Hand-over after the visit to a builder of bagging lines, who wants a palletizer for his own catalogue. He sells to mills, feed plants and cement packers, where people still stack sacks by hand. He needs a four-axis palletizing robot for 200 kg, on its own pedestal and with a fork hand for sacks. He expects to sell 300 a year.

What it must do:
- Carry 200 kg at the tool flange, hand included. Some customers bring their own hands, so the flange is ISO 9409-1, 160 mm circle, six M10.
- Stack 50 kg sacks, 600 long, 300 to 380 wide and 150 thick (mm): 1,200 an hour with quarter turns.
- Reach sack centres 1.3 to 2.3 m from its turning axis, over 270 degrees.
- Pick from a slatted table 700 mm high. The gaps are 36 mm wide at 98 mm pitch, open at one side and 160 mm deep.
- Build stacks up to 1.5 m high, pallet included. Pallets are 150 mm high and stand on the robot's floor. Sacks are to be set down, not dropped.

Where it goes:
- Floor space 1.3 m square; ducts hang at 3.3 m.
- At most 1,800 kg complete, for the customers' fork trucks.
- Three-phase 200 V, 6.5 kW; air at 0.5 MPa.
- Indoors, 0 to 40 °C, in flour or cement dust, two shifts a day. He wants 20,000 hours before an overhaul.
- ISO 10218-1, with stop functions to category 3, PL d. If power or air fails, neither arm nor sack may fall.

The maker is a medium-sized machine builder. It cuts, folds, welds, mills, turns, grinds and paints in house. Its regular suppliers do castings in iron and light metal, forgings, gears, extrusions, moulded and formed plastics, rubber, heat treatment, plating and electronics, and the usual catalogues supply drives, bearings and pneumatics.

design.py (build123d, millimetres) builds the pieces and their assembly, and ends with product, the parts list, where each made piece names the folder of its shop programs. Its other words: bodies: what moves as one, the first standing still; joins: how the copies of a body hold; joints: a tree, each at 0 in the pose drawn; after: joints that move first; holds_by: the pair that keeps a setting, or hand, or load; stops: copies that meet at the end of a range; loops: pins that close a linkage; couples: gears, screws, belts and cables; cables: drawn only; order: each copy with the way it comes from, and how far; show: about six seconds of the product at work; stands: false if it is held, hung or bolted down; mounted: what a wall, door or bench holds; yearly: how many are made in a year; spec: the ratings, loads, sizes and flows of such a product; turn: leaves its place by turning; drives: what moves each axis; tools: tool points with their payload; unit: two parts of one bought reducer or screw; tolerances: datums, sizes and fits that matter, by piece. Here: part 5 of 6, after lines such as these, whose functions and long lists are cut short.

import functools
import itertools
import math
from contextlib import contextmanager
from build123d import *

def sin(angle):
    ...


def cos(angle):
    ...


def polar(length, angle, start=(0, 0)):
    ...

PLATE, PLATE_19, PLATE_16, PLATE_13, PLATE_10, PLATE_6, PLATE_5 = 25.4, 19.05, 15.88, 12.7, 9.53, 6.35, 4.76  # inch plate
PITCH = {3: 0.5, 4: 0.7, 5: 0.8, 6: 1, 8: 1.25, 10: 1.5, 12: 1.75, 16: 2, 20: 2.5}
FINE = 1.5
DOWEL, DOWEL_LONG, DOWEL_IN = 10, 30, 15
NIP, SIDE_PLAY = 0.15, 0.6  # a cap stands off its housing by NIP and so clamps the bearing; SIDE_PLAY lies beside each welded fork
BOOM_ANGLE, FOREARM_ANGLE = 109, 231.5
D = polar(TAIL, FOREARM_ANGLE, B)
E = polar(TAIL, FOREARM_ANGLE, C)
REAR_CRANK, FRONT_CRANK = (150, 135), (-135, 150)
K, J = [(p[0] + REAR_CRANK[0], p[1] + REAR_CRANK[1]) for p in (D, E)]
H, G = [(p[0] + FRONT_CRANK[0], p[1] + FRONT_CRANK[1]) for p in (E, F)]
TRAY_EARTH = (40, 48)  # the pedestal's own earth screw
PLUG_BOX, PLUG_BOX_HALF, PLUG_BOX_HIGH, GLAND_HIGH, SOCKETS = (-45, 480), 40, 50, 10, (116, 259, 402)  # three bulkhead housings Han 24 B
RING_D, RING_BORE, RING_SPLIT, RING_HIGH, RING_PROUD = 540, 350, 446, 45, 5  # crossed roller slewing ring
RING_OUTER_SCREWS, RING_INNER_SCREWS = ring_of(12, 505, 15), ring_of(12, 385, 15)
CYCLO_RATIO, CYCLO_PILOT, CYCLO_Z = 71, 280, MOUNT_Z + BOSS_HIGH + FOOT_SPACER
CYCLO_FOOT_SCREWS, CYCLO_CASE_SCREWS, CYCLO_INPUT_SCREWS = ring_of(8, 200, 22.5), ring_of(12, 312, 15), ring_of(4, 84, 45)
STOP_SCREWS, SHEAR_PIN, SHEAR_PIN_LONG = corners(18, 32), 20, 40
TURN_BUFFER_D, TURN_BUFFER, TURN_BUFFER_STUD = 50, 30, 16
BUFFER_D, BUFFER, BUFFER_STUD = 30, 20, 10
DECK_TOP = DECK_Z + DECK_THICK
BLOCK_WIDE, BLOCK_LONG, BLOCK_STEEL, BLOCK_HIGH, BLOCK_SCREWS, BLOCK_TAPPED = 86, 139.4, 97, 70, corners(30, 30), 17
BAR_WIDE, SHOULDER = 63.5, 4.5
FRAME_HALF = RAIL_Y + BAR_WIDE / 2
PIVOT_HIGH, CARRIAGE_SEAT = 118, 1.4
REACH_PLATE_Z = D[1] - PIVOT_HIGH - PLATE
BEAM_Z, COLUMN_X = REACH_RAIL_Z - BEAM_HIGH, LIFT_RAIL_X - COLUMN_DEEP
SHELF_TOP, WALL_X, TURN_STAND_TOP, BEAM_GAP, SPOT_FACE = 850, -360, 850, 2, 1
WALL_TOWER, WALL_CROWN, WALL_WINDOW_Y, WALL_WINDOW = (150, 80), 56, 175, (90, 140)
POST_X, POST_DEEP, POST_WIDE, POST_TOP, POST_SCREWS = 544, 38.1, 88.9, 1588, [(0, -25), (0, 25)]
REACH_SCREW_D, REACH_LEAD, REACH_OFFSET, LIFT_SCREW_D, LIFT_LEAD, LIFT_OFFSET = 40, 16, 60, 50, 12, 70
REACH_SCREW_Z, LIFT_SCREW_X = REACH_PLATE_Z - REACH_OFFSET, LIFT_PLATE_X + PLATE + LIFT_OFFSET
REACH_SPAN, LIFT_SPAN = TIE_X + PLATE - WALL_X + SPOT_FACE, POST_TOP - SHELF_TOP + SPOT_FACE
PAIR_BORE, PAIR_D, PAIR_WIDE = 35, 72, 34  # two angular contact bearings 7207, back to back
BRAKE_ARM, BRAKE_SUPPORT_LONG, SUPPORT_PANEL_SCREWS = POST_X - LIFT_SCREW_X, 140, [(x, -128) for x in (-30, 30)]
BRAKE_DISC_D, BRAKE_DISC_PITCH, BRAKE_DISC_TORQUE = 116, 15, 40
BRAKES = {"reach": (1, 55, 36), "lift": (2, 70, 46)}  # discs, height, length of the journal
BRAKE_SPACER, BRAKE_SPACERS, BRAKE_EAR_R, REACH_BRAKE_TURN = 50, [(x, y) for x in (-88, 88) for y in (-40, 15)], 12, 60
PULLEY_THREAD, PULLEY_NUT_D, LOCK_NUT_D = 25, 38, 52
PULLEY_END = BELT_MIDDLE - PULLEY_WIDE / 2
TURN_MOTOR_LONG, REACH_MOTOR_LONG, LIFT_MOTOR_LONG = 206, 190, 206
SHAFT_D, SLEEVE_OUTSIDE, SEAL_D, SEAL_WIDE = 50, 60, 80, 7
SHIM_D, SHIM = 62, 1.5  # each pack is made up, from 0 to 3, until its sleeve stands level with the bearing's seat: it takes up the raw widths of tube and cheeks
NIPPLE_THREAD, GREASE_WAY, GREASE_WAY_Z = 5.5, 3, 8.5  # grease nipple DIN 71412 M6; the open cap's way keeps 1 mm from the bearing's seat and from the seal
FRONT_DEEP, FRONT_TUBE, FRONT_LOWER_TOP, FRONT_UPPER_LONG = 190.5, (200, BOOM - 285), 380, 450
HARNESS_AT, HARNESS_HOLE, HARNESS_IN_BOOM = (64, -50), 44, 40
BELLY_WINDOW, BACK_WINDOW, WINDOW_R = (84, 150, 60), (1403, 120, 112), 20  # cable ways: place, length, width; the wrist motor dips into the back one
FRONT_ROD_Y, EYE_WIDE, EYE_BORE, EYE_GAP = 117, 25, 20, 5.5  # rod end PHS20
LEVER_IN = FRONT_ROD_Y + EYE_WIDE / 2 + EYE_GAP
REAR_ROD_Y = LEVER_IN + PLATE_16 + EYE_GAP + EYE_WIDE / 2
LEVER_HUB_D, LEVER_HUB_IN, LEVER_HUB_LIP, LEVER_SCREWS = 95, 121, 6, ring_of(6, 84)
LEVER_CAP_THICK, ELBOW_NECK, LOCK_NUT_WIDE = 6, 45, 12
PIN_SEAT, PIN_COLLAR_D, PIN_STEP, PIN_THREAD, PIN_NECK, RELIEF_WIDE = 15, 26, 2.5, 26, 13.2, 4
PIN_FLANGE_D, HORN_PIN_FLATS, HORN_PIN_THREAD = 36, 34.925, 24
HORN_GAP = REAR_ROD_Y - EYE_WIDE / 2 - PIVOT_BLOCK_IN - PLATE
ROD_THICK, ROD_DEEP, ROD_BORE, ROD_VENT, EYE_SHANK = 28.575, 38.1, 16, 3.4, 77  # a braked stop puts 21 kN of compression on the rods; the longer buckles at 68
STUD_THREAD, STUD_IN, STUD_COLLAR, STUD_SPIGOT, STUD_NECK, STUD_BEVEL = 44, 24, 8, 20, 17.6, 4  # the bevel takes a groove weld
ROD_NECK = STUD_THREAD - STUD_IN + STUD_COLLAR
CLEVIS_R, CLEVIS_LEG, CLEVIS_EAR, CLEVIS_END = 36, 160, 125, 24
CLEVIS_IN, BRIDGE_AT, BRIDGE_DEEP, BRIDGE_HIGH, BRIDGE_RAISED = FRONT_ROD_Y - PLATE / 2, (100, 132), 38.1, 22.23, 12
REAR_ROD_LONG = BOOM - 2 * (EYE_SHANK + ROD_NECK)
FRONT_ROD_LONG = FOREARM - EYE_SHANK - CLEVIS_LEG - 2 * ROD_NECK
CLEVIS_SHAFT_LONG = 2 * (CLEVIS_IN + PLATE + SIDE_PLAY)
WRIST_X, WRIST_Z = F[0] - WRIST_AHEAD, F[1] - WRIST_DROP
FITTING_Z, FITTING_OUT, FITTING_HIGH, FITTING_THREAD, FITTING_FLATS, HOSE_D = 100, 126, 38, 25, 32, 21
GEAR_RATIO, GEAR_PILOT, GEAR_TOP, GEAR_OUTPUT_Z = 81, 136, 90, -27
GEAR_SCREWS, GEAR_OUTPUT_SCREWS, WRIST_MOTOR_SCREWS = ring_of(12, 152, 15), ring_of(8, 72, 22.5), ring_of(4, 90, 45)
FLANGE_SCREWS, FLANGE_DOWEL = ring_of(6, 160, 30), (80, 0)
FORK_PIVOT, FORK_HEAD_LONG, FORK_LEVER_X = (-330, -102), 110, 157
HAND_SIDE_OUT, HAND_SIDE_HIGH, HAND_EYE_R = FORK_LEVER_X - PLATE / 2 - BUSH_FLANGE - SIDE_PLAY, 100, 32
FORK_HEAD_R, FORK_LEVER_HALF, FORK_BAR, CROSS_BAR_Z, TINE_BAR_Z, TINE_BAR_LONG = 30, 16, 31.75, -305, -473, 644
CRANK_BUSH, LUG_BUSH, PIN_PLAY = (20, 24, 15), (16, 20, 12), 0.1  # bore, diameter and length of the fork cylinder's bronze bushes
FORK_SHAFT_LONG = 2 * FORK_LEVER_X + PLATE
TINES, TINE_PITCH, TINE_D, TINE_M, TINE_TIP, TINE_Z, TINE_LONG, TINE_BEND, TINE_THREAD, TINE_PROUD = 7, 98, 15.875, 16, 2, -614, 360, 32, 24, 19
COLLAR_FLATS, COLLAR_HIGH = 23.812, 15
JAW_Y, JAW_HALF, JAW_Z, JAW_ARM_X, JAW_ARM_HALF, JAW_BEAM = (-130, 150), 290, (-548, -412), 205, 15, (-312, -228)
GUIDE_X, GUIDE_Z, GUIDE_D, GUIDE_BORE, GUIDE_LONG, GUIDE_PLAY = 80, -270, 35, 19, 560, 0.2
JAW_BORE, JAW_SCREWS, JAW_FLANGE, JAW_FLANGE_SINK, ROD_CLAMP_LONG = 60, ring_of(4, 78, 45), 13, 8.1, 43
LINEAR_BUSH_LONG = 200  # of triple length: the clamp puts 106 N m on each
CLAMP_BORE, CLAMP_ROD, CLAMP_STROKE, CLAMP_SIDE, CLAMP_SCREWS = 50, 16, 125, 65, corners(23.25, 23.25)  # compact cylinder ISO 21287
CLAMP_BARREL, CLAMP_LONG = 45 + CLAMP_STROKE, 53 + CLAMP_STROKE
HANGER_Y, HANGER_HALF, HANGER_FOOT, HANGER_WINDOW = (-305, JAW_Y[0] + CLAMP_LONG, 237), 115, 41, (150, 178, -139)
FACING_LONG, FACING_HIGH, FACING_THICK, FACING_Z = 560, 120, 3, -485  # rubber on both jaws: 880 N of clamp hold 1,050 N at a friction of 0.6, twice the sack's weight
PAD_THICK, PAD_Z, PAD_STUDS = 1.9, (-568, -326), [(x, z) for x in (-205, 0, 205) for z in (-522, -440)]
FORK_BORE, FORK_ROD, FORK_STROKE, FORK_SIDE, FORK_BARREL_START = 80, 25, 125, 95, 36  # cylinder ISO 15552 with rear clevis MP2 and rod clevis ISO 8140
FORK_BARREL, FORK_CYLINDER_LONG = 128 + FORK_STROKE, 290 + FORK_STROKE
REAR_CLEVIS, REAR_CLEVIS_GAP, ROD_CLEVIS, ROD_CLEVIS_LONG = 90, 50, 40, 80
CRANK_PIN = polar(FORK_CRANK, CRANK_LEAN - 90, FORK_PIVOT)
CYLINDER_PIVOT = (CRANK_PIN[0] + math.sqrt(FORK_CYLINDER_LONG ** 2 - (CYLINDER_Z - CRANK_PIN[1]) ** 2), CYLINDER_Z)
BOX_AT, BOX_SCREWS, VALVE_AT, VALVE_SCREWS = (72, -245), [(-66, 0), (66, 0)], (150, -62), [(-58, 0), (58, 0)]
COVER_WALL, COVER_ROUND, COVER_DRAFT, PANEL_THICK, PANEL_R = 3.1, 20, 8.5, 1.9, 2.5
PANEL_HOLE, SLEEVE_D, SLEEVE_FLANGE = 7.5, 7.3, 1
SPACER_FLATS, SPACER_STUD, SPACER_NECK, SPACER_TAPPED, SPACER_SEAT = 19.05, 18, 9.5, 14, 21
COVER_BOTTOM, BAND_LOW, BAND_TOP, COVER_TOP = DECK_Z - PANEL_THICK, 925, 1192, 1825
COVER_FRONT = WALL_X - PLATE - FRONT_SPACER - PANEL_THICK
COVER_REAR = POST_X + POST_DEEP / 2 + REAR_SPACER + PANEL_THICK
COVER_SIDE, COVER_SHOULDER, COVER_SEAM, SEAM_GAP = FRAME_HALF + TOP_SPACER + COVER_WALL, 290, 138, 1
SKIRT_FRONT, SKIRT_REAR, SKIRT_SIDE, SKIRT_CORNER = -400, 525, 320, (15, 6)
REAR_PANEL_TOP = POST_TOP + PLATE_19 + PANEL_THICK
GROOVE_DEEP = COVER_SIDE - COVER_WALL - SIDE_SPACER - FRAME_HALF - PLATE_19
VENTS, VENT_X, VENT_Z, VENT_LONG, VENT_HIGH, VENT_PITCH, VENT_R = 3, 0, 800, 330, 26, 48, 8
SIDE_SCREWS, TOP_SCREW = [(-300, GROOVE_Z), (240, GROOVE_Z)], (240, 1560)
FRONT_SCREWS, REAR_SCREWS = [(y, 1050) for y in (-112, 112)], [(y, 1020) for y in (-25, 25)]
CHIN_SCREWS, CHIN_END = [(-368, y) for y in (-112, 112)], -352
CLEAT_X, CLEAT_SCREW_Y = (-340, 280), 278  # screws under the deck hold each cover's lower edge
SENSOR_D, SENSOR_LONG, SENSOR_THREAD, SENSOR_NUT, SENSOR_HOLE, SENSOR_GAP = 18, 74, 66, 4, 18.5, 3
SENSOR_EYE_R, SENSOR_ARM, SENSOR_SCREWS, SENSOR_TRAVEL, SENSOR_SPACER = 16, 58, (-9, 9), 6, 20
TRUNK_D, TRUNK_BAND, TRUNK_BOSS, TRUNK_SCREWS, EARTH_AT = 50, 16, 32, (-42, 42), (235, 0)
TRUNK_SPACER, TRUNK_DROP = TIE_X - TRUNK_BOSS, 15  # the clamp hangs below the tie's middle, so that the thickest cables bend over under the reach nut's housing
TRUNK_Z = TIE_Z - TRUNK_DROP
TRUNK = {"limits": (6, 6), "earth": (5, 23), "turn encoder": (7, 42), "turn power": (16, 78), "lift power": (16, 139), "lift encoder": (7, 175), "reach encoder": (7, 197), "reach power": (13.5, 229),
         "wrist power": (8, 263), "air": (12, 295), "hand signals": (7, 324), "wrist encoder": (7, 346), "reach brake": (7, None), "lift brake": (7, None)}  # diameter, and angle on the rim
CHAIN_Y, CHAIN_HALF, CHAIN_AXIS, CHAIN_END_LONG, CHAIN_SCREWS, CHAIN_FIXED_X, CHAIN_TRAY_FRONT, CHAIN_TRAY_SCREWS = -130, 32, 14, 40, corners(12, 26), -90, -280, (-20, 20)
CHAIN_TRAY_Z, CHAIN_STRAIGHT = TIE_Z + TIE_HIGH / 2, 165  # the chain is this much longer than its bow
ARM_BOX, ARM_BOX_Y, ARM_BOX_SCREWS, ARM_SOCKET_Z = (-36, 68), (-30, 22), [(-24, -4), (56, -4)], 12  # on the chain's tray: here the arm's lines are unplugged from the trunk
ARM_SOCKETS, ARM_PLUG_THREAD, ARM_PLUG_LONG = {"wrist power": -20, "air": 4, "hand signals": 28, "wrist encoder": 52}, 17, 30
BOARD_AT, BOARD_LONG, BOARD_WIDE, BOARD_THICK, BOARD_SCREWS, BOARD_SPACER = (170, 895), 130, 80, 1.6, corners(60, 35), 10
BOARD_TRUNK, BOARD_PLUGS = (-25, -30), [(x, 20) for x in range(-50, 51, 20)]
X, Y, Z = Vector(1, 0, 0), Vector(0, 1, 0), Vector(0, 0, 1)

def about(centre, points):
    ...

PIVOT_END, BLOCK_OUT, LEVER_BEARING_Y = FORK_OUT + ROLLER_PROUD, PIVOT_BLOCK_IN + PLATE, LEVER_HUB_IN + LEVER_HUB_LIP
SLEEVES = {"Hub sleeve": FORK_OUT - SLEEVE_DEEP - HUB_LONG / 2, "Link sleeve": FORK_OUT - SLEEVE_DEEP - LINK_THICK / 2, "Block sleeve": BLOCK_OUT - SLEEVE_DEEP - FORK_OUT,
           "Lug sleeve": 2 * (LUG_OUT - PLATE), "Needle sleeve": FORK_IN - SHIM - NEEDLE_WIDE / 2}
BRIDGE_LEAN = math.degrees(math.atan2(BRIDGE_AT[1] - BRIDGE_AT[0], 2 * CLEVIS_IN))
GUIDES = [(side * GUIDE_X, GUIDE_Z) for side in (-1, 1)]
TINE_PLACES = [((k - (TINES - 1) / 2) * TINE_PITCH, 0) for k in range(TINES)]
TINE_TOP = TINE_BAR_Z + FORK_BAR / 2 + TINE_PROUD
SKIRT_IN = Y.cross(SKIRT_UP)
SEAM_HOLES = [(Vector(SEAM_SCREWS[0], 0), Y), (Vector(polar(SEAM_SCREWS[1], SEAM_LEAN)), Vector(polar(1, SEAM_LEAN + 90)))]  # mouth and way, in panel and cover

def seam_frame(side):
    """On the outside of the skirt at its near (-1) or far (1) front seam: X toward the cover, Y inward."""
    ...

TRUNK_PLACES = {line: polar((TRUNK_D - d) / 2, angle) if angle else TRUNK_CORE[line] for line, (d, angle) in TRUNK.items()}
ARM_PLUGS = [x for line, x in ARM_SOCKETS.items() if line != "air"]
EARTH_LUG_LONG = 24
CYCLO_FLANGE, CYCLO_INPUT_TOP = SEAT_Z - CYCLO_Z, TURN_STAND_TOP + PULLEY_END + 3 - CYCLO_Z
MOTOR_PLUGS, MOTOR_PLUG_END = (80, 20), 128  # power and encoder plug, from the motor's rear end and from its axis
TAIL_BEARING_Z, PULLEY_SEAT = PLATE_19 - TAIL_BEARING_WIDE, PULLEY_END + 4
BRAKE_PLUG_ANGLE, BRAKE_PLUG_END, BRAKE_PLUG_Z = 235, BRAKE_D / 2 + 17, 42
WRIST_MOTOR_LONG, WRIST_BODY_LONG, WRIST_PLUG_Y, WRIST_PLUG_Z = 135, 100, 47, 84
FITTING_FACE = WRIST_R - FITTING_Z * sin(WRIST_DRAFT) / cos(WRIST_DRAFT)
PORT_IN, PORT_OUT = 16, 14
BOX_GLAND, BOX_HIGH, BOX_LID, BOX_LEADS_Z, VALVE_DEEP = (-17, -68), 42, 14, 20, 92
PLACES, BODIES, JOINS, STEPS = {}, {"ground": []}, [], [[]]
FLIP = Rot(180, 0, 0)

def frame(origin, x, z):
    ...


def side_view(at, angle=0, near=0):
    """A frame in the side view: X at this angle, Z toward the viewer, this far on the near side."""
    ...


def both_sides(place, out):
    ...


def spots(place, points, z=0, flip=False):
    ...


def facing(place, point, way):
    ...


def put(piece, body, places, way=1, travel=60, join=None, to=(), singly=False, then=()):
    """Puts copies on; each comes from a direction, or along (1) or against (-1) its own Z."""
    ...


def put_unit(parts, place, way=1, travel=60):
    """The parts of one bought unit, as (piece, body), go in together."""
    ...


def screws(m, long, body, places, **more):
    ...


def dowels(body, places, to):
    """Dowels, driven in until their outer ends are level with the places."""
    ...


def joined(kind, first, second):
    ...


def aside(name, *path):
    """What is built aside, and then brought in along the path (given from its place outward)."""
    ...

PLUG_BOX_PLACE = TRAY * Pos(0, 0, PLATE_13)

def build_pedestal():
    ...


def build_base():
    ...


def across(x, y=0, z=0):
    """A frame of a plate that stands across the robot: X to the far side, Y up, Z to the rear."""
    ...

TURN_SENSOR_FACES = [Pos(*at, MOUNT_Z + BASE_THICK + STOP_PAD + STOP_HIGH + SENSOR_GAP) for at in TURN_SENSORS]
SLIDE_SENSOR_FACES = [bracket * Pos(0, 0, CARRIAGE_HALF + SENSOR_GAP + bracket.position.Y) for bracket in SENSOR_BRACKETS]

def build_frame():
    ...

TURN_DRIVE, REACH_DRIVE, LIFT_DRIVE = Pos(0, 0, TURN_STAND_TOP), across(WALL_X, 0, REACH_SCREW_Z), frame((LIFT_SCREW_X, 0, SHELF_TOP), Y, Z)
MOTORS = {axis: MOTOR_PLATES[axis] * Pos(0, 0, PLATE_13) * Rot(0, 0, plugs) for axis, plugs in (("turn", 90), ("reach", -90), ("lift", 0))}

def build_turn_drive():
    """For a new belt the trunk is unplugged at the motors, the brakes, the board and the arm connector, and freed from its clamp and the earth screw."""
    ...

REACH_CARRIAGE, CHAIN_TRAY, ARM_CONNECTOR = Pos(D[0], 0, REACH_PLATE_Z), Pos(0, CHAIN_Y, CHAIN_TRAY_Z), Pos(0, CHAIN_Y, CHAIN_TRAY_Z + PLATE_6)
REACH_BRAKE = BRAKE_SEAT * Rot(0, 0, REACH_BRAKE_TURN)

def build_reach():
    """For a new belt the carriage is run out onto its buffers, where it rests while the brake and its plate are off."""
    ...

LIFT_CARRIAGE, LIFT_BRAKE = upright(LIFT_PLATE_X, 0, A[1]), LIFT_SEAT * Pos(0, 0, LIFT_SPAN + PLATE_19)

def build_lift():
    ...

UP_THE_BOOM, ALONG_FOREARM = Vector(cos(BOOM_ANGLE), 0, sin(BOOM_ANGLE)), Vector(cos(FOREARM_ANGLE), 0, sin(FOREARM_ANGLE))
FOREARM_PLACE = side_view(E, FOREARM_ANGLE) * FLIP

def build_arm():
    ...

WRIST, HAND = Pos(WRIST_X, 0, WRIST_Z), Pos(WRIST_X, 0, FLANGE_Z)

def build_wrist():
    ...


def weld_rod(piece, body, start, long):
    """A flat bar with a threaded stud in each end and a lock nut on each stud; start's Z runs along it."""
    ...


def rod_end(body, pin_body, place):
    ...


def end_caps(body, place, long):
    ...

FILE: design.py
def build_levelling(housing):
    clevis, along = side_view(G, FOREARM_ANGLE + 180), Rot(0, 90, 0)
    with aside("front rod", Vector(cos(FOREARM_ANGLE - 90), 0, sin(FOREARM_ANGLE - 90)) * 300):
        weld_rod("Front rod", "front rod", clevis * Pos(CLEVIS_LEG + ROD_NECK, 0, FRONT_ROD_Y) * along, FRONT_ROD_LONG)
        rod_end("front rod", "elbow lever", side_view(H, FOREARM_ANGLE, FRONT_ROD_Y))
        with aside("clevis", ALONG_FOREARM * 60):
            faces = both_sides(clevis, CLEVIS_IN)
            leg = put("Clevis leg", "front rod", faces[0])
            bridge = put("Clevis bridge", "front rod", clevis * Pos(BRIDGE_AT[0], BRIDGE_RAISED, -CLEVIS_IN) * Rot(0, BRIDGE_LEAN, 0), Y, 30, "weld", leg)
            ear = put("Clevis ear", "front rod", faces[1], 1, 30, "weld", bridge)
            joined("press", put("Flanged bush", "front rod", faces, -1, 30), leg + ear)
    put("Clevis shaft", "wrist housing", side_view(G), 1, CLEVIS_SHAFT_LONG + 10, "press", housing)
    end_caps("wrist housing", side_view(G), CLEVIS_SHAFT_LONG)
    hub_end = side_view(E, 0, LEVER_BEARING_Y + PAIR_WIDE)
    with aside("elbow lever", Y * -80):
        lever = put("Elbow lever", "elbow lever", side_view(E, 0, LEVER_IN))
        put("Lever hub", "elbow lever", side_view(E, 0, LEVER_HUB_IN), 1, 50, "weld", lever)
        pins = [side_view(J, 0, LEVER_IN + PLATE_16), side_view(H, 0, LEVER_IN) * FLIP]
        put("Lever pin", "elbow lever", pins, 1, 45, "press", lever)
        put("Pin washer", "elbow lever", [place * FLIP * Pos(0, 0, PLATE_16) for place in pins], 1, 30)
        put("Pin nut", "elbow lever", [place * FLIP * Pos(0, 0, PLATE_16 + 3) for place in pins], 1, 30)
        put_unit([("Pair inner ring", "forearm"), ("Pair outer ring", "elbow lever")], side_view(E, 0, LEVER_BEARING_Y), 1, 40)
    put("Lock nut", "forearm", hub_end, 1, 20)
    put("Lever cap", "elbow lever", hub_end, 1, 20)
    screws(5, 16, "elbow lever", spots(hub_end, LEVER_SCREWS, LEVER_CAP_THICK))
    put("Pin nut", "elbow lever", side_view(H, 0, FRONT_ROD_Y - EYE_WIDE / 2) * FLIP, 1, 25)
    with aside("rear rod", Y * -55, UP_THE_BOOM * 300):
        weld_rod("Rear rod", "rear rod", side_view(K, BOOM_ANGLE, REAR_ROD_Y) * Pos(EYE_SHANK + ROD_NECK, 0, 0) * along, REAR_ROD_LONG)
        rod_end("rear rod", "reach carriage", side_view(K, BOOM_ANGLE, REAR_ROD_Y))
        rod_end("rear rod", "elbow lever", side_view(J, BOOM_ANGLE + 180, REAR_ROD_Y))
    for at, body in ((K, "reach carriage"), (J, "elbow lever")):
        put("Pin nut", body, side_view(at, 0, REAR_ROD_Y + EYE_WIDE / 2), 1, 25)


def build_covers():
    skirt = Vector(0, SKIRT_SIDE - COVER_SIDE, BAND_LOW - COVER_BOTTOM).normalized()
    vents = Vector(VENT_X, -SKIRT_SIDE, COVER_BOTTOM) + skirt * ((VENT_Z + VENT_PITCH - COVER_BOTTOM) / skirt.Z)
    put("Front spacer", "turret", spots(across(WALL_X - PLATE), FRONT_SCREWS, 0, True), 1, 20)
    put("Rear spacer", "turret", spots(across(POST_X + POST_DEEP / 2), REAR_SCREWS), 1, 20)
    put("Front panel", "turret", side_view((0, 0)), -X, 200)
    put("Rear panel", "turret", side_view((0, 0)), X, 200)
    put("Panel screw", "turret", spots(across(COVER_FRONT), FRONT_SCREWS, 0, True) + spots(Pos(0, 0, COVER_BOTTOM), CHIN_SCREWS, 0, True)
        + spots(across(COVER_REAR), REAR_SCREWS) + spots(LIFT_DRIVE, SUPPORT_PANEL_SCREWS, REAR_PANEL_TOP - SHELF_TOP), 1, 15)
    for side, name in ((-1, "Near cover"), (1, "Far cover")):
        def out(at, y):
            return facing(Pos(), (at[0], side * y, at[1]), Y * side)
        put("Side spacer", "turret", [out(at, FRAME_HALF + PLATE_19) for at in SIDE_SCREWS], 1, 20)
        put("Top spacer", "turret", out(TOP_SCREW, FRAME_HALF), 1, 20)
        in_panel, in_cover = [facing(seam_frame(side), mouth, -way) for mouth, way in SEAM_HOLES]
        put("Seam strap", "turret", seam_frame(side), SKIRT_IN, 2, then=[Y * side * 300])
        put("Panel screw", "turret", in_panel, 1, 15)
        with aside(name.lower(), Y * side * 400):
            cover = put(name, "turret", Pos())
            inward = Vector(0, -side * skirt.Z, -skirt.Y)
            put("Vent screen", "turret", frame(Vector(vents.X, -side * vents.Y, vents.Z) + inward * COVER_WALL, X, inward), 1, 20, "glue", cover)
            put(name.replace("cover", "trim"), "turret", Pos(), Y * -side, 80, "glue", cover)
            put("Skirt cleat", "turret", [frame((x, 0, COVER_BOTTOM), Y * side, X * side) for x in CLEAT_X], Y * -side, 40, "glue", cover)
        screws(8, 20, "turret", spots(Pos(0, side * CLEAT_SCREW_Y, COVER_BOTTOM), [(x, 0) for x in CLEAT_X], 0, True))
        fixings = [out(at, COVER_SIDE - GROOVE_DEEP) for at in SIDE_SCREWS] + [out(TOP_SCREW, COVER_SIDE), in_cover]
        put("Cover sleeve", "turret", fixings, 1, 15)
        put("Panel screw", "turret", [place * Pos(0, 0, SLEEVE_FLANGE) for place in fixings], 1, 15)


NEAR_JAW, FAR_JAW = HAND * side_view((0, 0), 0, -JAW_Y[0]), HAND * frame((0, JAW_Y[1], 0), -X, Y)
HANGERS = [HAND * frame((0, y, 0), -X, Y) for y in HANGER_Y]
CLAMP_CYLINDER = HAND * frame((0, HANGER_Y[1], GUIDE_Z), Z, -Y)
FORK_CYLINDER = HAND * frame((0, *CYLINDER_PIVOT), X, (0, CRANK_PIN[0] - CYLINDER_PIVOT[0], CRANK_PIN[1] - CYLINDER_PIVOT[1]))
VALVES, JUNCTION_BOX = HAND * across(-HAND_SIDE_OUT, *VALVE_AT) * Rot(0, 180, 0), HAND * Pos(*BOX_AT)


def clevis_bolt(at, body, wide, bolt, nut, travel):
    head, end = both_sides(HAND * across(0, *at), wide / 2)
    put(bolt, body, head, 1, travel)
    put(nut, body, end, 1, 25)


def jaw_sleeves(piece, body, places, travel):
    put(piece, body, places, 1, travel)
    screws(8, 20, body, [p for place in places for p in spots(place, JAW_SCREWS, JAW_FLANGE - JAW_FLANGE_SINK)])

def build_hand():
    plate_place, pivot, lugs_out = HAND * Pos(0, 0, -PLATE_10), HAND * across(0, *FORK_PIVOT), REAR_CLEVIS_GAP / 2 - SIDE_PLAY
    with aside("hand frame", Z * -200):
        plate = put("Hand plate", "hand", plate_place)
        eyes = [HAND * across(0, *CYLINDER_PIVOT) * Rot(0, turn, 180) * Pos(0, 0, lugs_out - PLATE_13) for turn in (0, 180)]
        lugs = put("Cylinder lug", "hand", eyes, -Z, 30, "weld", plate)
        joined("press", put("Lug bush", "hand", [eye * Pos(0, 0, PLATE_13 / 2) for eye in eyes], 1, 20), lugs)
        sides = put("Hand side", "hand", [HAND * across(x) for x in (-HAND_SIDE_OUT, HAND_SIDE_OUT - PLATE_13)], -Z, 30, "weld", plate)
        put("Hanger", "hand", HANGERS, -Z, 30, "weld", plate)
        put("Pilot ring", "hand", plate_place, 1, 20, "press", plate)
        joined("press", put("Flanged bush", "hand", [pivot * Pos(0, 0, -HAND_SIDE_OUT), pivot * FLIP * Pos(0, 0, -HAND_SIDE_OUT)], -1, 30), sides)
        put("Junction box", "hand", JUNCTION_BOX, 1, 20)
        screws(5, 12, "hand", spots(JUNCTION_BOX, BOX_SCREWS, 4))
        put("Valve block", "hand", VALVES, 1, 20)
        screws(5, 16, "hand", spots(VALVES, VALVE_SCREWS, 6))
    screws(10, 30, "hand", spots(plate_place, FLANGE_SCREWS, 0, True))
    dowels("hand", spots(plate_place, [FLANGE_DOWEL], 0, True), ["Tool flange-1"])
    put_unit([("Fork cylinder", "fork cylinder"), ("Fork piston", "fork piston")], FORK_CYLINDER, -Y, 600)
    clevis_bolt(CYLINDER_PIVOT, "fork cylinder", REAR_CLEVIS, "Cylinder bolt", "Cylinder nut", REAR_CLEVIS + 24)
    with aside("moving jaw", Z * -200):
        put("Jaw", "jaw", NEAR_JAW)
        with aside("jaw pad", Y * 40):
            pad = put("Jaw pad", "jaw", NEAR_JAW * Pos(0, 0, -PAD_THICK))
            put("Pad stud", "jaw", spots(NEAR_JAW, PAD_STUDS, -PAD_THICK), -1, 35, "press", pad)
            put("Jaw facing", "jaw", NEAR_JAW * Pos(0, FACING_Z, -PAD_THICK - FACING_THICK), -1, 20, "glue", pad)
        put("Nut M6", "jaw", spots(NEAR_JAW, PAD_STUDS, PLATE_19), 1, 15)
        jaw_sleeves("Linear bush", "jaw", spots(NEAR_JAW, GUIDES, PLATE_19), LINEAR_BUSH_LONG)
        put_unit([("Clamp cylinder", "hand"), ("Clamp piston", "jaw")], CLAMP_CYLINDER, -1, 150)
        screws(10, 30, "jaw", [NEAR_JAW * Pos(0, GUIDE_Z, PLATE_19)])
    heads = screws(8, 25, "hand", spots(HANGERS[1], about((0, GUIDE_Z), CLAMP_SCREWS[::-1]), PLATE_13), singly=True, then=[Z * -400])
    with aside("set jaw", Z * -200):
        put("Jaw facing", "set jaw", FAR_JAW * Pos(0, FACING_Z, -FACING_THICK), -1, 20, "glue", put("Jaw", "set jaw", FAR_JAW))
        jaw_sleeves("Rod clamp", "set jaw", [FAR_JAW * Pos(*guide, PLATE_19) * Rot(0, 0, turn) for guide, turn in zip(GUIDES, (90, 0))], 30)
    rods_start = (HANGER_Y[2] - HANGER_Y[0] + PLATE_13 - GUIDE_LONG) / 2
    put("Guide rod", "hand", spots(HANGERS[0], GUIDES, rods_start), 1, GUIDE_LONG + 20)
    put("Set screw", "hand", [facing(hanger, (x, z - GUIDE_D / 2 + 0.01 - 12, PLATE_13 / 2), -Y) for hanger in HANGERS for x, z in GUIDES], 1, 25)
    with aside("fork", Y * -500):
        bar_place = HAND * Pos(0, FORK_PIVOT[0], TINE_BAR_Z)
        bar = put("Tine bar", "fork", bar_place)
        levers = put("Fork lever", "fork", [pivot * Pos(0, 0, side * FORK_LEVER_X - PLATE / 2) for side in (1, -1)], Z, 30, "weld", bar)
        cross = put("Cross bar", "fork", HAND * across(0, FORK_PIVOT[0], CROSS_BAR_Z), Y, 60, "weld", levers)
        crank = put("Fork crank", "fork", HAND * across(-PLATE_19 / 2, *CRANK_PIN), Z, 30, "weld", cross)
        put("Crank bush", "fork", HAND * across(0, *CRANK_PIN), 1, 25, "press", crank)
        for x, _ in TINE_PLACES:
            with aside(f"tine at {x:g}", Z * -80):
                tine = put("Tine", "fork", HAND * Pos(x, FORK_PIVOT[0], TINE_Z))
                put("Tine collar", "fork", bar_place * Pos(x, 0, -FORK_BAR / 2 - COLLAR_HIGH), 1, 80, "solder", tine)  # silver-brazed
        put("Nut M16", "fork", spots(bar_place, TINE_PLACES, FORK_BAR / 2), 1, 25)
    put("Fork shaft", "fork", pivot, 1, FORK_SHAFT_LONG + 20, "press", levers)
    end_caps("fork", pivot, FORK_SHAFT_LONG)
    clevis_bolt(CRANK_PIN, "fork piston", ROD_CLEVIS, "Shoulder screw", "Pin nut", 400)
    return heads[0]


build_pedestal()
build_base()
build_frame()
build_turn_drive()
build_reach()
FLOOR_STOP_ENDS = build_lift()
build_arm()
build_levelling(build_wrist())
build_covers()
JAW_STOP = build_hand()


def copies(piece, shape):
    return [place * shape for place in PLACES[piece]]


# ================================================================ pieces
CREAM, BLUE, BLACK = "#f0e8d0 paint", "#0f2677 paint", "black paint"
STEEL, SHAFT_STEEL, STAINLESS = "mild steel S235", "alloy steel 42CrMo4", "stainless steel 304"
MADE = {
    (STEEL, BLUE): ["Foot", "Corner post", "Middle post", "Pedestal rail", "Gusset", "Post cap", "Top plate", "Connector tray", "Stop block", "Turn dog", "Deck", "Turn stand", "Front wall", "Column", "Far column", "Reach beam",
                    "Stop heel", "Side plate", "Cross tie", "Shelf", "Shelf web", "Rear post", "Motor plate", "Tail support", "Brake support", "Brake plate", "Floor stop", "Reach carriage", "Lift carriage", "Pivot block",
                    "Horned pivot block", "Lift lug", "Bearing cap", "Open cap", "Elbow lever", "Lever hub", "Lever cap", "Rear rod", "Front rod", "Rod stud", "Clevis leg", "Clevis ear", "Clevis bridge", "End cap",
                    "Hand plate", "Hand side", "Hanger", "Cylinder lug", "Fork crank", "Fork lever", "Cross bar", "Tine bar"],
    (STEEL, CREAM): ["Front boom tube", "Rear boom tube", "Front bulkhead", "Rear bulkhead", "Front lower cheek", "Front upper cheek", "Rear lower cheek", "Rear upper cheek", "Short link",
                     "Forearm side", "Forearm back", "Forearm belly", "Forearm hub", "Wrist hood", "Front panel", "Rear panel"],
    (STEEL, "zinc steel"): ["Cable guard", "Tension bar", "Tension block", "End washer", "Pilot ring", "Sensor bracket", "Chain tray", "Seam strap", "Skirt cleat",
                            "Side spacer", "Top spacer", "Front spacer", "Rear spacer"],
    (STEEL, "steel"): ["Reducer spacer", "Fitting plate", "Lift fitting plate", "Column pad"],
    ("steel C45", BLUE): ["End stop", "Lift end stop"],
    ("steel C45", "blackened steel"): ["Bearing housing", "Thrust housing", "Bearing retainer", "Nut housing", "Lift nut housing", "Tool flange", "Keeper plate", "Elbow collar", *SLEEVES],
    (SHAFT_STEEL, "blackened steel"): ["Pivot shaft", "Boom shaft", "Elbow shaft", "Clevis shaft", "Fork shaft", "Lever pin", "Horn pin"],
    ("cast iron", BLUE): ["Base"],
    ("aluminium A356", CREAM): ["Wrist housing"],
    ("aluminium 6061-T6", BLUE): ["Jaw"],
    (STAINLESS, "stainless steel"): ["Tine", "Tine collar", "Jaw pad"],
    ("PC", CREAM): ["Near cover", "Far cover"],
    ("FR4", "green"): ["Limit board"],
}


def thread(male, d, points, start, end, pitch=None):
    return [{"male": male, "d": d, "pitch": pitch or PITCH[d], "from": [x, y, start], "to": [x, y, end]} for x, y in points]


def tapped(d, mouth, way, deep, pitch=None):
    return {"male": False, "d": d, "pitch": pitch or PITCH[d], "from": list(mouth), "to": list(Vector(mouth) + way * deep)}


def unit(name, grams, finish="steel", material="steel", **more):
    return {"bought": name, "grams": grams, "finish": finish, "material": material, **more}


CENTRE = [(0, 0)]
SLEWING_RING = "crossed roller slewing ring 350 x 540 x 50, sealed, with grease nipples"
CYCLO = f"hollow cycloidal reducer size 65, {CYCLO_RATIO}:1, 3,900 N m"
WRIST_GEAR = f"sealed cycloidal reducer size 42, {GEAR_RATIO}:1, 410 N m, with main bearings for a tilting moment of 1,660 N m"
WRIST_SERVO = "AC servo motor 200 V 0.75 kW, 2.39 N m, with 24 V brake, thermal protector and absolute encoder"
PAIR, ROLLER, NEEDLE = "angular contact bearing pair 7207 DB, 35 x 72 x 34, sealed", "spherical roller bearing 22210 E, 50 x 90 x 23", "double-row needle roller bearing NA6910 C4, 50 x 72 x 40, sealed, with grease groove"
THRUST = "ball screw support bearing set 35TAC03 DFD, 35 x 80 x 63, greased"
ROD_END = "rod end PHS20"
FORK_AIR = f"air cylinder ISO 15552, {FORK_BORE} x {FORK_STROKE}, with air cushions at both ends, rear clevis MP2, rod clevis ISO 8140, reed switches and a piloted check valve"
CLAMP_AIR = f"compact air cylinder ISO 21287, {CLAMP_BORE} x {CLAMP_STROKE}, with air cushions at both ends, reed switches and a piloted check valve"
BOUGHT = {
    **{name: {"bought": "ISO4762 " + name.split()[1]} for name in PLACES if name.startswith("Screw M")},
    "Panel screw": {"bought": "ISO7380 M6x12", "finish": CREAM}, "Keeper screw": {"bought": "ISO10642 M6x20"}, "Set screw": {"bought": "ISO4026 M6x12"},
    "Pad stud": {"bought": "STUD M6x30", "finish": "stainless steel"}, "Shear pin": {"bought": f"ISO2338 {SHEAR_PIN}x{SHEAR_PIN_LONG}"}, "Cylinder nut": {"bought": "ISO7040 M12"},
    "Small washer": {"bought": "ISO7089 M6"}, "Washer": {"bought": "ISO7089 M10"}, "Pin washer": {"bought": "ISO7089 M16"}, "Dowel": {"bought": f"ISO2338 {DOWEL}x{DOWEL_LONG}"},
    "Nut M6": {"bought": "ISO4032 M6"}, "Nut M16": {"bought": "ISO4032 M16"}, "Pin nut": {"bought": "ISO7040 M16"}, "Rod lock nut": {"bought": "ISO4035 M20x1.5"},
    "Tail inner ring": {"bought": "BEARING 6205"}, "Tail outer ring": {"bought": "BEARING 6205"},
    **{name: unit(f"hex spacer M{m} x {long}, male-female", round(0.017 * m * m * long), "zinc steel", threads=thread(True, m, CENTRE, 0, -m - 3) + thread(False, m, CENTRE, long, long - 2 * m - 1))
       for name, m, long in (("Brake spacer", 10, BRAKE_SPACER), ("Trunk spacer", 8, TRUNK_SPACER), ("Sensor spacer", 6, SENSOR_SPACER), ("Board spacer", 3, BOARD_SPACER))},
    "Shoulder screw": unit("shoulder screw ISO 7379, 20 x 40, M16", 205, "blackened steel", threads=thread(True, 16, CENTRE, -40, -62)),
    "Cylinder bolt": unit("shoulder screw ISO 7379, 16 x 90, M12", 190, "blackened steel", threads=thread(True, 12, CENTRE, -REAR_CLEVIS, -REAR_CLEVIS - 18)),
    "Pulley screw": unit("low head socket screw DIN 7984 M12 x 30", 35, "blackened steel", threads=thread(True, 12, CENTRE, 0, -30)),
    "Grease nipple": unit("grease nipple DIN 71412 A, M6", 3, "zinc steel", threads=thread(True, 6, CENTRE, 0, -NIPPLE_THREAD)),
    "Turn buffer": unit("urethane buffer 50 x 30, 95 Shore A, with M10 stud", 110, "black plastic", "polyurethane", threads=thread(True, 10, CENTRE, 0, -TURN_BUFFER_STUD)),
    "Buffer": unit("urethane buffer 30 x 20, 95 Shore A, with M8 stud", 30, "#b8862d plastic", "polyurethane", threads=thread(True, 8, CENTRE, 0, -BUFFER_STUD)),
    "Limit sensor": unit("inductive safety sensor M18 x 1, 24 V 30 mA, category 3 PL d, 5 mm range, two tested outputs and two inputs for series wiring", 75, "nickel", "brass",
                         threads=thread(True, SENSOR_D, CENTRE, 0, SENSOR_THREAD, 1)),
    "Sensor nut": unit("thin nut M18 x 1, 24 across flats", 8, "nickel", "brass", threads=thread(False, SENSOR_D, CENTRE, 0, SENSOR_NUT, 1)),
    "Earth lug": unit("ring terminal M6 for a 6 mm2 earth wire", 4, "nickel", "copper"),
    "Trunk clamp": unit("split strain relief block with rubber inserts for 14 lines", 120, "black plastic", "PA6"),
    "Arm connector": unit("connector box IP65 with three keyed sockets M17, a push-in union for 12 mm tube and four glands", 260, BLACK, "aluminium",
                          threads=[{**tapped(ARM_PLUG_THREAD, (x, ARM_BOX_Y[1], ARM_SOCKET_Z), Y, 8, 1), "male": True} for x in ARM_PLUGS]),
    "Arm plug": unit("keyed circular plug M17 x 1 with coupling nut, 630 V 14 A", 35, "nickel", "brass", threads=thread(False, ARM_PLUG_THREAD, CENTRE, 0, 9, 1)),
    "Chain end": unit("end bracket of a cable chain 40 x 16, bend radius 50, with strain relief", 120, "black plastic", "PA6"),
    "Base connector": unit("connector box IP65 with a strain relief gland and three sockets Han 24 B: two with 690 V 100 A power contacts, one with signal and air modules", 3800, BLUE, "aluminium"),
    "Slewing outer ring": unit(SLEWING_RING, 19500, BLUE),
    "Slewing inner ring": unit(SLEWING_RING, 16000, threads=thread(False, 12, RING_INNER_SCREWS, RING_HIGH + RING_PROUD, RING_HIGH + RING_PROUD - 24)),
    "Turn reducer foot": unit(CYCLO, 18000, threads=thread(False, 16, CYCLO_FOOT_SCREWS, 0, 28)),
    "Turn reducer case": unit(CYCLO, 26000, "dark grey paint", threads=thread(False, 10, CYCLO_CASE_SCREWS, CYCLO_FLANGE, CYCLO_FLANGE - 18)),
    "Turn reducer input": unit(CYCLO, 3500, threads=thread(False, 6, CYCLO_INPUT_SCREWS, CYCLO_INPUT_TOP, CYCLO_INPUT_TOP - 14)),
    "Turn pulley": unit("timing pulley 56-8MGT-30 without flanges, pilot bore 100", 3200, "blackened steel"),
    "Screw pulley": unit("timing pulley 56-8MGT-30 without flanges, bore 28 with keyway", 4100, "blackened steel"),
    "Motor pulley": unit("timing pulley 28-8MGT-30, bore 35 with keyway", 1050, "blackened steel"),
    "Belt": unit("high-torque timing belt 720-8MGT-30", 130, "black rubber", "rubber CR"),
    "Reach rail": unit("profile rail size 45 x 595", 6200), "Lift rail": unit("profile rail size 45 x 805", 8400),
    "Guide block": unit("recirculating ball guide block HGH45CA with wipers and grease nipple", 2730, threads=thread(False, 10, BLOCK_SCREWS, BLOCK_HIGH, BLOCK_HIGH - BLOCK_TAPPED)),
    "Pair inner ring": unit(PAIR, 240), "Pair outer ring": unit(PAIR, 340), "Thrust inner ring": unit(THRUST, 600), "Thrust outer ring": unit(THRUST, 900),
    "Lock nut": unit("precision lock nut ZM35, M35 x 1.5, with locking pegs", 100, "blackened steel", threads=thread(False, PAIR_BORE, CENTRE, 0, LOCK_NUT_WIDE, FINE)),
    "Pulley nut": unit("precision lock nut ZM25, M25 x 1.5, with locking pegs", 55, "blackened steel", threads=thread(False, PULLEY_THREAD, CENTRE, 0, LOCK_NUT_WIDE, FINE)),
    "Shim pack": unit(f"shim rings DIN 988, {SHAFT_D} x {SHIM_D}, 0.1 to 1 thick, as a pack", 12),
    "Roller inner ring": unit(ROLLER, 230), "Roller outer ring": unit(ROLLER, 400), "Needle inner ring": unit(NEEDLE, 190), "Needle outer ring": unit(NEEDLE, 340),
    "Lip seal": unit("shaft seal 60 x 80 x 7, NBR", 20, "black rubber", "rubber NBR"),
    "Rod end": unit(ROD_END, 300, "zinc steel", threads=[tapped(20, (EYE_SHANK, 0, 0), -X, 33, FINE)]), "Rod end ball": unit(ROD_END, 80),
    "Flanged bush": unit("flanged bronze bush 20 x 26 x 24, graphite plugged", 65, "bronze", "bronze"),
    **{name: unit("bronze bush {} x {} x {}, graphite plugged".format(*sizes), grams, "bronze", "bronze") for name, sizes, grams in (("Crank bush", CRANK_BUSH, 16), ("Lug bush", LUG_BUSH, 11))},
    "Wrist reducer case": unit(WRIST_GEAR, 6200, CREAM, threads=thread(False, 6, WRIST_MOTOR_SCREWS, GEAR_TOP, GEAR_TOP - 15)),
    "Wrist reducer output": unit(WRIST_GEAR, 2200, threads=thread(False, 8, GEAR_OUTPUT_SCREWS, GEAR_OUTPUT_Z, GEAR_OUTPUT_Z + 20)),
    "Wrist reducer input": unit(WRIST_GEAR, 600),
    "Wrist motor": unit(WRIST_SERVO, 2900, BLACK), "Wrist rotor": unit(WRIST_SERVO, 900),
    "Hose elbow": unit("bulkhead elbow connector M25 x 1.5, 12 poles and one air line of 8 mm bore", 210, "nickel", "brass", threads=thread(True, FITTING_THREAD, CENTRE, 0, -25.5, FINE)),
    "Guide rod": unit(f"hardened and ground hollow shaft {GUIDE_D} h6 x {GUIDE_BORE} x {GUIDE_LONG}", 2980, "chrome"),
    "Linear bush": unit(f"flanged linear ball bush of triple length, {GUIDE_D} x {JAW_BORE} x {LINEAR_BUSH_LONG}, sealed, for a static moment of 370 N m", 2500),
    "Rod clamp": unit(f"flanged shaft clamp {GUIDE_D}, slit, with clamping lever", 520, BLACK, "aluminium"),
    "Jaw facing": unit(f"non-slip rubber strip {FACING_HIGH} x {FACING_THICK}, cut to {FACING_LONG}", 250, "#0f2677 plastic", "rubber NBR"),
    "Fork cylinder": unit(FORK_AIR, 3300, "aluminium", "aluminium"), "Fork piston": unit(FORK_AIR, 2100, "chrome"),
    "Clamp cylinder": unit(CLAMP_AIR, 980, "aluminium", "aluminium", threads=thread(False, 8, CLAMP_SCREWS, 0, 16)),
    "Clamp piston": unit(CLAMP_AIR, 320, "chrome", threads=thread(False, 10, CENTRE, CLAMP_LONG, CLAMP_LONG - 16)),
    "Junction box": unit("die-cast junction box IP65 with terminals, air union and elbow gland", 650, BLUE, "aluminium"),
    "Valve block": unit("manifold with two bistable 5/2 solenoid valves 24 V 1.5 W, 1,000 Nl/min, a non-return valve and a pressure switch", 950, "#dcdcd4 plastic", "aluminium"),
    "Guard grommet": unit("rubber cable grommet sleeve for a 57 hole", 13, "black rubber", "rubber NBR"),
    "Harness grommet": unit("rubber cable grommet sleeve for a 44 hole", 10, "black rubber", "rubber NBR"),
    "Back trim": unit("rubber edge trim for 5 mm sheet, cut to 430", 25, "black rubber", "rubber EPDM"),
    "Belly trim": unit("rubber edge trim for 5 mm sheet, cut to 386", 22, "black rubber", "rubber EPDM"),
    **{f"{side} trim": unit("self-adhesive rubber edge trim for 3 mm sheet, cut to length", 20, "black rubber", "rubber EPDM") for side in ("Near", "Far")},
    "Cover sleeve": unit("flanged compression sleeve for M6, 3.1 long", 1, CREAM, STAINLESS),
    "Vent screen": unit("woven stainless mesh, 1 mm, cut to 360 x 142", 90, "#6e655c paint", STAINLESS),
}
for axis, kilowatts, torque, brake, grams in (("Turn", 4.4, 28, 44, 25000), ("Reach", 1.8, 11.5, 35, 19000), ("Lift", 4.4, 28, 44, 25000)):
    servo = f"AC servo motor 200 V {kilowatts} kW, {torque} N m, with 24 V brake of {brake} N m, thermal protector and absolute encoder"
    BOUGHT[f"{axis} motor"] = unit(servo, round(0.72 * grams), BLACK)
    BOUGHT[f"{axis} rotor"] = unit(servo, round(0.28 * grams), threads=thread(False, 12, CENTRE, -79, -54))
for axis, d, lead, long, kilonewtons, grams, nose in (
        ("Reach", REACH_SCREW_D, REACH_LEAD, REACH_SPAN + 50, 60, 1700, thread(True, PULLEY_THREAD, CENTRE, PULLEY_END - LOCK_NUT_WIDE - 2, PULLEY_SEAT, FINE)),
        ("Lift", LIFT_SCREW_D, LIFT_LEAD, LIFT_SPAN + 30, 150, 3900, thread(False, 12, CENTRE, PULLEY_SEAT, PULLEY_SEAT + 25))):
    screw_set = f"ball screw {d} x {lead}, hardened, dynamic rating {kilonewtons} kN, with flange nut, wipers and grease nipple"
    BOUGHT[f"{axis} screw"] = unit(screw_set, round(0.0055 * d * d * long), threads=thread(True, PAIR_BORE, CENTRE, -20, 4, FINE) + nose)
    BOUGHT[f"{axis} nut"] = unit(screw_set, grams)
for axis, kind, grams, hub_grams in (("reach", "single-disc", 5400, 600), ("lift", "twin-disc", 6700, 950)):
    brake = f"spring-applied {kind} brake 24 V 40 W, {BRAKES[axis][0] * BRAKE_DISC_TORQUE} N m, with encoder"
    BOUGHT[f"{axis.capitalize()} brake"], BOUGHT[f"{axis.capitalize()} brake hub"] = unit(brake, grams, BLACK), unit(brake, hub_grams)
CUT_THREADS = {
    "Tine": thread(True, TINE_M, CENTRE, TINE_TOP - TINE_Z, TINE_TOP - TINE_Z - TINE_THREAD),
    "Elbow shaft": thread(True, PAIR_BORE, CENTRE, LEVER_BEARING_Y + PAIR_WIDE + LOCK_NUT_WIDE + 2, LEVER_BEARING_Y + PAIR_WIDE - 2, FINE),
    "Rod stud": thread(True, 20, CENTRE, STUD_COLLAR + STUD_THREAD, STUD_COLLAR + RELIEF_WIDE, FINE),
    "Lever pin": [t for shoulder, way in ((-PIN_SEAT, -1), (EYE_GAP + EYE_WIDE - 1, 1)) for t in thread(True, 16, CENTRE, shoulder + way * PIN_THREAD, shoulder + way * RELIEF_WIDE)],
    "Horn pin": thread(True, 20, CENTRE, -HORN_PIN_THREAD, -RELIEF_WIDE, FINE) + thread(True, 16, CENTRE, HORN_GAP + EYE_WIDE - 1 + PIN_THREAD, HORN_GAP + EYE_WIDE - 1 + RELIEF_WIDE),
    "Horned pivot block": thread(False, 20, [REAR_CRANK], PLATE, 0, FINE),
    **{f"{name} spacer": thread(True, 12, CENTRE, -SPACER_STUD, -RELIEF_WIDE) for name in ("Side", "Top", "Front", "Rear")},
    "Side plate": thread(False, 12, SIDE_SCREWS, PLATE_19, 0),
    "Front wall": [tapped(12, (*at, 0), Z, SPACER_SEAT) for at in FRONT_SCREWS] + thread(False, 10, about((0, REACH_SCREW_Z), BRAKE_SPACERS), 0, PLATE),
    **{name: [tapped(12, (TOP_SCREW[1], side * BAR_WIDE / 2, TOP_SCREW[0] - COLUMN_X), Y * -side, SPACER_SEAT)] for name, side in (("Column", 1), ("Far column", -1))},
    "Rear post": [tapped(12, (POST_DEEP / 2, y, z - SHELF_TOP), -X, SPACER_SEAT) for y, z in REAR_SCREWS],
    "Clevis leg": [tapped(20, (CLEVIS_LEG, 0, PLATE / 2), -X, STUD_IN + 6, FINE)],
}
PIECES = {name: {"folder": name.lower().replace(" ", "_"), "material": material, "finish": finish} for (material, finish), names in MADE.items() for name in names}
for name, threads in CUT_THREADS.items():
    PIECES[name]["threads"] = threads


def laid(body, place, radius, *points):
    """A run that is tied to one body: straight from corner to corner, with round bends."""
    points = [(place * Pos(*p)).position for p in points]
    ways = [(b - a).normalized() for a, b in zip(points, points[1:])]
    run = [(points[0], ways[0])]
    for corner, before, after in zip(points[1:], ways, ways[1:]):
        back = radius * math.tan(math.radians(before.get_angle(after)) / 2)
        run += [(corner - before * back, before), (corner + after * back, after)]
    run.append((points[-1], ways[-1]))
    return [[body, [round(v, 1) + 0 for v in p], [round(v, 3) + 0 for v in way]] for (p, way), (last, _) in zip(run, [(None, 0)] + run) if last is None or (p - last).length > 2]


def cable(d, finish, *runs):
    return {"d": d, "finish": finish, "through": [point for run in runs for point in run]}


POWER, ENCODER, SIGNAL, EARTH, AIR_LINE, HOSE = "#e07818 plastic", "#2e7d32 plastic", "grey plastic", "#9fbf2a plastic", "#e4e4de plastic", "black rubber"
BEND, FLOOR_Z = 3.15, DECK_TOP + 45  # bend radius in diameters
GLAND_Z, TIED_Z = PLATE_13 + PLUG_BOX_HIGH + GLAND_HIGH, TRUNK_Z - TRUNK_BAND / 2  # between them the trunk twists by 180 degrees a metre
BOARD_Y = -FRAME_HALF - PLATE_19 - BOARD_SPACER - BOARD_THICK


def arch(line):
    """The height at which a line has bent over above the trunk clamp."""
    return TIED_Z + TRUNK_BAND + BEND * TRUNK[line][0] + 3


def through_base(line, top, *points):
    """From the gland on the floor up the pedestal and the cable guard, through the trunk clamp and on along the turning frame."""
    x, y = TRUNK_PLACES[line]
    return [["ground", [round(x, 1), round(y, 1), round(GLAND_Z - 2, 1)], [0, 0, 1]]] + laid("turret", Pos(), BEND * TRUNK[line][0], (x, y, TIED_Z), (x, y, top), *points)


def dropped(line, finish, lane, low, *points):
    """A line of the trunk that arches over to its lane and drops there."""
    return cable(TRUNK[line][0], finish, through_base(line, arch(line), (*lane, arch(line)), (*lane, low), *points))


def motor_plugs(axis, long):
    return [tuple((MOTORS[axis] * Pos(MOTOR_PLUG_END, 0, long - back)).position) for back in MOTOR_PLUGS]


def brake_lead(brake):
    return [tuple((brake * Pos(*polar(BRAKE_PLUG_END + out, BRAKE_PLUG_ANGLE), BRAKE_PLUG_Z)).position) for out in (0, 27)]


def motor_cables():
    power, encoder = motor_plugs("turn", TURN_MOTOR_LONG)
    high = arch("turn power")
    yield cable(TRUNK["turn power"][0], POWER, through_base("turn power", high, (-50, 82, high), (-190, 82, high), (-190, *power[1:]), power))
    yield cable(7, ENCODER, through_base("turn encoder", encoder[2], (25, 75, encoder[2]), (-20, 112, encoder[2]), (-153, 135, encoder[2]), (-153, *encoder[1:]), encoder))
    for (x, y, z), line, finish, lane, out in zip(motor_plugs("reach", REACH_MOTOR_LONG), ("reach power", "reach encoder"), (POWER, ENCODER), ((-85, -72), (-128, -45)), (-215, -170)):
        yield dropped(line, finish, lane, z, (lane[0], out, z), (x, out, z), (x, y, z))
    for (x, y, z), line, finish, lane, low, out in zip(motor_plugs("lift", LIFT_MOTOR_LONG), ("lift power", "lift encoder"), (POWER, ENCODER), ((-115, 42), (-135, 10)), (905, 885), (368, 345)):
        yield dropped(line, finish, lane, low, (lane[0], out, low + 35), (280, out, low + 35), (385, out, z), (x, out, z), (x, y, z))
    plug, (x, y, z) = brake_lead(LIFT_BRAKE)
    high, lane = arch("lift brake") + 14, (52, 22)
    yield cable(TRUNK["lift brake"][0], SIGNAL, through_base("lift brake", high, (*lane, high), (*lane, 945), (0, -352, 945), (470, -352, 945), (x, -250, 945), (x, y, 945), (x, y, z), plug))
    plug, (x, y, z) = brake_lead(REACH_BRAKE)
    high, lane, window = arch("reach brake") + 14, (-58, -3), (-WALL_WINDOW_Y, 962)
    yield cable(TRUNK["reach brake"][0], SIGNAL, through_base("reach brake", high, (*lane, high), (*lane, window[1]), (lane[0], *window), (x, *window), (x, y, z), plug))
    x, y, z = EARTH_AT[0] - EARTH_LUG_LONG, EARTH_AT[1], DECK_TOP + 3.6
    yield dropped("earth", EARTH, (70, 10), 905, (x - 60, y, 905), (x - 60, y, z), (x, y, z))
    x, y = TRAY_EARTH[0] + EARTH_LUG_LONG, TRAY_EARTH[1]
    yield cable(TRUNK["earth"][0], EARTH, laid("ground", PLUG_BOX_PLACE, BEND * TRUNK["earth"][0], (x + 60, PLUG_BOX_HALF, 25), (x + 60, y + 24, 25), (x + 20, y, 3.6), (x, y, 3.6)))


def limit_cables():
    """The six overtravel sensors to their board, and the board to the base."""
    def lead(face):
        return [tuple((face * Pos(0, 0, SENSOR_LONG + out)).position) for out in (0, 23)]

    def plugged(at, high):
        x, z = about(BOARD_AT, [at])[0]
        return (x, BOARD_Y - 25, high), (x, BOARD_Y - 25, z), (x, BOARD_Y, z)

    left, right, front, rear, low, high = map(lead, TURN_SENSOR_FACES + SLIDE_SENSOR_FACES)
    out = BOARD_Y - 25
    runs = [(*left, (-135, 105, FLOOR_Z), (-135, out, FLOOR_Z), (60, out, 950)), (*right, (-125, 200, FLOOR_Z), (-125, out + 8, FLOOR_Z), (50, out + 8, 958)),
            (*front, (-200, out, 1080), (60, out, 1000)), (*rear, (150, out - 20, 1080)), (*high, (300, out - 25, 1380), (300, out, 1120)), (*low, (270, out - 30, 955))]
    for run, plug, high in zip(runs, BOARD_PLUGS, (950, 960, 975, 1010, 1030, 958)):
        yield cable(4, SIGNAL, laid("turret", Pos(), BEND * 4, *run, *plugged(plug, high)))
    x, z = about(BOARD_AT, [BOARD_TRUNK])[0]
    yield dropped("limits", SIGNAL, (80, -22), 885, (75, BOARD_Y - 42, z), (x, BOARD_Y - 42, z), (x, BOARD_Y, z))


CHAIN_LOW, CHAIN_HIGH = CHAIN_TRAY_Z + PLATE_6 + CHAIN_AXIS, REACH_PLATE_Z - CHAIN_AXIS


def chain_bow(y):
    """The run of the reach carriage's cable chain from its fixed to its moving end."""
    r, fixed, moving = (CHAIN_HIGH - CHAIN_LOW) / 2, CHAIN_FIXED_X - CHAIN_END_LONG / 2, D[0] - CHAIN_END_LONG / 2
    middle = (fixed + moving - CHAIN_STRAIGHT) / 2
    return [[body, [round(x, 1), y, round(z, 1)], way] for body, x, z, way in (
        ("turret", fixed, CHAIN_LOW, [-1, 0, 0]), ("turret", middle, CHAIN_LOW, [-1, 0, 0]), ("turret", middle - r, CHAIN_LOW + r, [0, 0, 1]),
        ("reach carriage", middle, CHAIN_HIGH, [1, 0, 0]), ("reach carriage", moving, CHAIN_HIGH, [1, 0, 0]))]

def arm_cables():
    """Wrist motor, wrist encoder, hand signals and air: to the arm connector, and from it through the cable chain, up the front boom and down the forearm."""
    motor_z, elbow_x = GEAR_TOP + WRIST_PLUG_Z, 25.5 - FITTING_FACE
    plug_y, plug_z = CHAIN_Y + ARM_BOX_Y[1] + ARM_PLUG_LONG, CHAIN_TRAY_Z + PLATE_6 + ARM_SOCKET_Z
    for side in (-1, 1):
        yield cable(12, "black plastic", chain_bow(CHAIN_Y + side * (CHAIN_HALF - 6)))
    for line, finish, aside_by, at_wrist in (("wrist power", POWER, -14.5, -WRIST_PLUG_Y), ("hand signals", SIGNAL, -6, -34), ("air", AIR_LINE, 4.5, 37), ("wrist encoder", ENCODER, 15, WRIST_PLUG_Y)):
        d, lane, socket = TRUNK[line][0], CHAIN_Y - aside_by, ARM_SOCKETS[line]
        x, y, r = HARNESS_AT[0] + aside_by, HARNESS_AT[1], BEND * d
        if line == "air":
            end = [(45, at_wrist, motor_z + 40), (-42, at_wrist, motor_z + 28), (-42, at_wrist, FITTING_Z + 12), (elbow_x, 3, FITTING_Z + 1)]
        elif line == "hand signals":
            end = [(45, at_wrist, motor_z + 34), (-50, at_wrist, motor_z + 20), (-46, -7, FITTING_Z + 40), (-46, -7, FITTING_Z), (elbow_x, -7, FITTING_Z)]
        else:
            end = [(30, at_wrist, motor_z), (12, at_wrist, motor_z)]
        yield cable(d, finish, through_base(line, arch("air") + TRUNK_DROP, (socket, plug_y + 12, plug_z), (socket, plug_y, plug_z)))
        yield cable(d, finish,
                    laid("turret", Pos(), r, (ARM_BOX[0], lane, CHAIN_LOW), (CHAIN_FIXED_X + CHAIN_END_LONG / 2, lane, CHAIN_LOW)),
                    chain_bow(lane),
                    laid("reach carriage", REACH_CARRIAGE, r, (CHAIN_END_LONG / 2, lane, -CHAIN_AXIS), (x, lane, -CHAIN_AXIS), (x, y, -CHAIN_AXIS), (x, y, PLATE + PIVOT_HIGH)),
                    laid("front boom", side_view(D, BOOM_ANGLE), r, *[(along, 0, HARNESS_IN_BOOM - aside_by) for along in (FRONT_TUBE[0], FRONT_TUBE[1])]),
                    laid("forearm", FOREARM_PLACE, r, (BELLY_WINDOW[0] + 10, -108, aside_by), (BELLY_WINDOW[0] + 50, -30, aside_by), (1150, -30, aside_by), (BACK_WINDOW[0] + 12, -30, at_wrist), (BACK_WINDOW[0] + 12, 66, at_wrist)),
                    laid("wrist housing", WRIST, r, *end))


def hand_lines():
    """The hose from the wrist to the hand's junction box, and the tubes and leads from there on."""
    gland, valve_x, (valve_y, valve_z) = about(BOX_AT, [BOX_GLAND])[0], -HAND_SIDE_OUT - VALVE_DEEP, VALVE_AT
    top = FITTING_Z + FITTING_HIGH
    yield cable(HOSE_D, HOSE, laid("wrist housing", WRIST, 0, (-FITTING_OUT, 0, top), (-FITTING_OUT, 0, top + 20)),
                [["wrist housing", [round(WRIST_X + 52, 1), -200, round(WRIST_Z + 608, 1)], [0.55, -0.83, 0]]],
                laid("hand", HAND, 0, (*gland, BOX_HIGH + 20), (*gland, BOX_HIGH)))
    box_x, box_y = BOX_AT[0] - 57, BOX_AT[1]
    for d, finish, k in ((TRUNK["air"][0], AIR_LINE, 0), (6, SIGNAL, 1)):
        y = valve_y - 25 + 50 * k
        yield cable(d, finish, laid("hand", HAND, BEND * d, (box_x, box_y + 12 - 24 * k, BOX_LEADS_Z), (-120 - 14 * k, box_y + 12 - 24 * k, BOX_LEADS_Z), (-120 - 14 * k, y - 40, 42 + 13 * k), (valve_x + 44, y, 42 + 13 * k), (valve_x + 44, y, valve_z + 44)))
    ports = [("hand", CLAMP_CYLINDER * Pos(-CLAMP_SIDE / 2 - PORT_OUT / 2, 0, along)) for along in (CLAMP_BARREL - PORT_IN, PORT_IN)]
    ports += [("fork cylinder", FORK_CYLINDER * Pos(-FORK_SIDE / 2 - PORT_OUT / 2, 0, FORK_BARREL_START + along)) for along in (FORK_BARREL - PORT_IN, PORT_IN)]
    for k, (body, port) in enumerate(ports):
        x, y, z = (HAND.inverse() * port).position
        at, out, high, low = valve_y - 36 + 24 * k, valve_x - 44 - 5 * (k % 2), 32 + 9 * (k % 3), -190 + 10 * k
        loop = [(valve_x + 14, at, valve_z + 44), (valve_x + 14, at, high), (out, at, high), (out, at, low)]
        loop += [(valve_x + 10 * k, y, low), (valve_x + 10 * k, y, z), (-130, y, z)] if body == "hand" else [(valve_x, y, z), (-130, y, z)]
        yield cable(8, AIR_LINE, laid("hand", HAND, BEND * 8, *loop), laid(body, HAND, 0, (x - 27, y, z), (x - 5, y, z)))
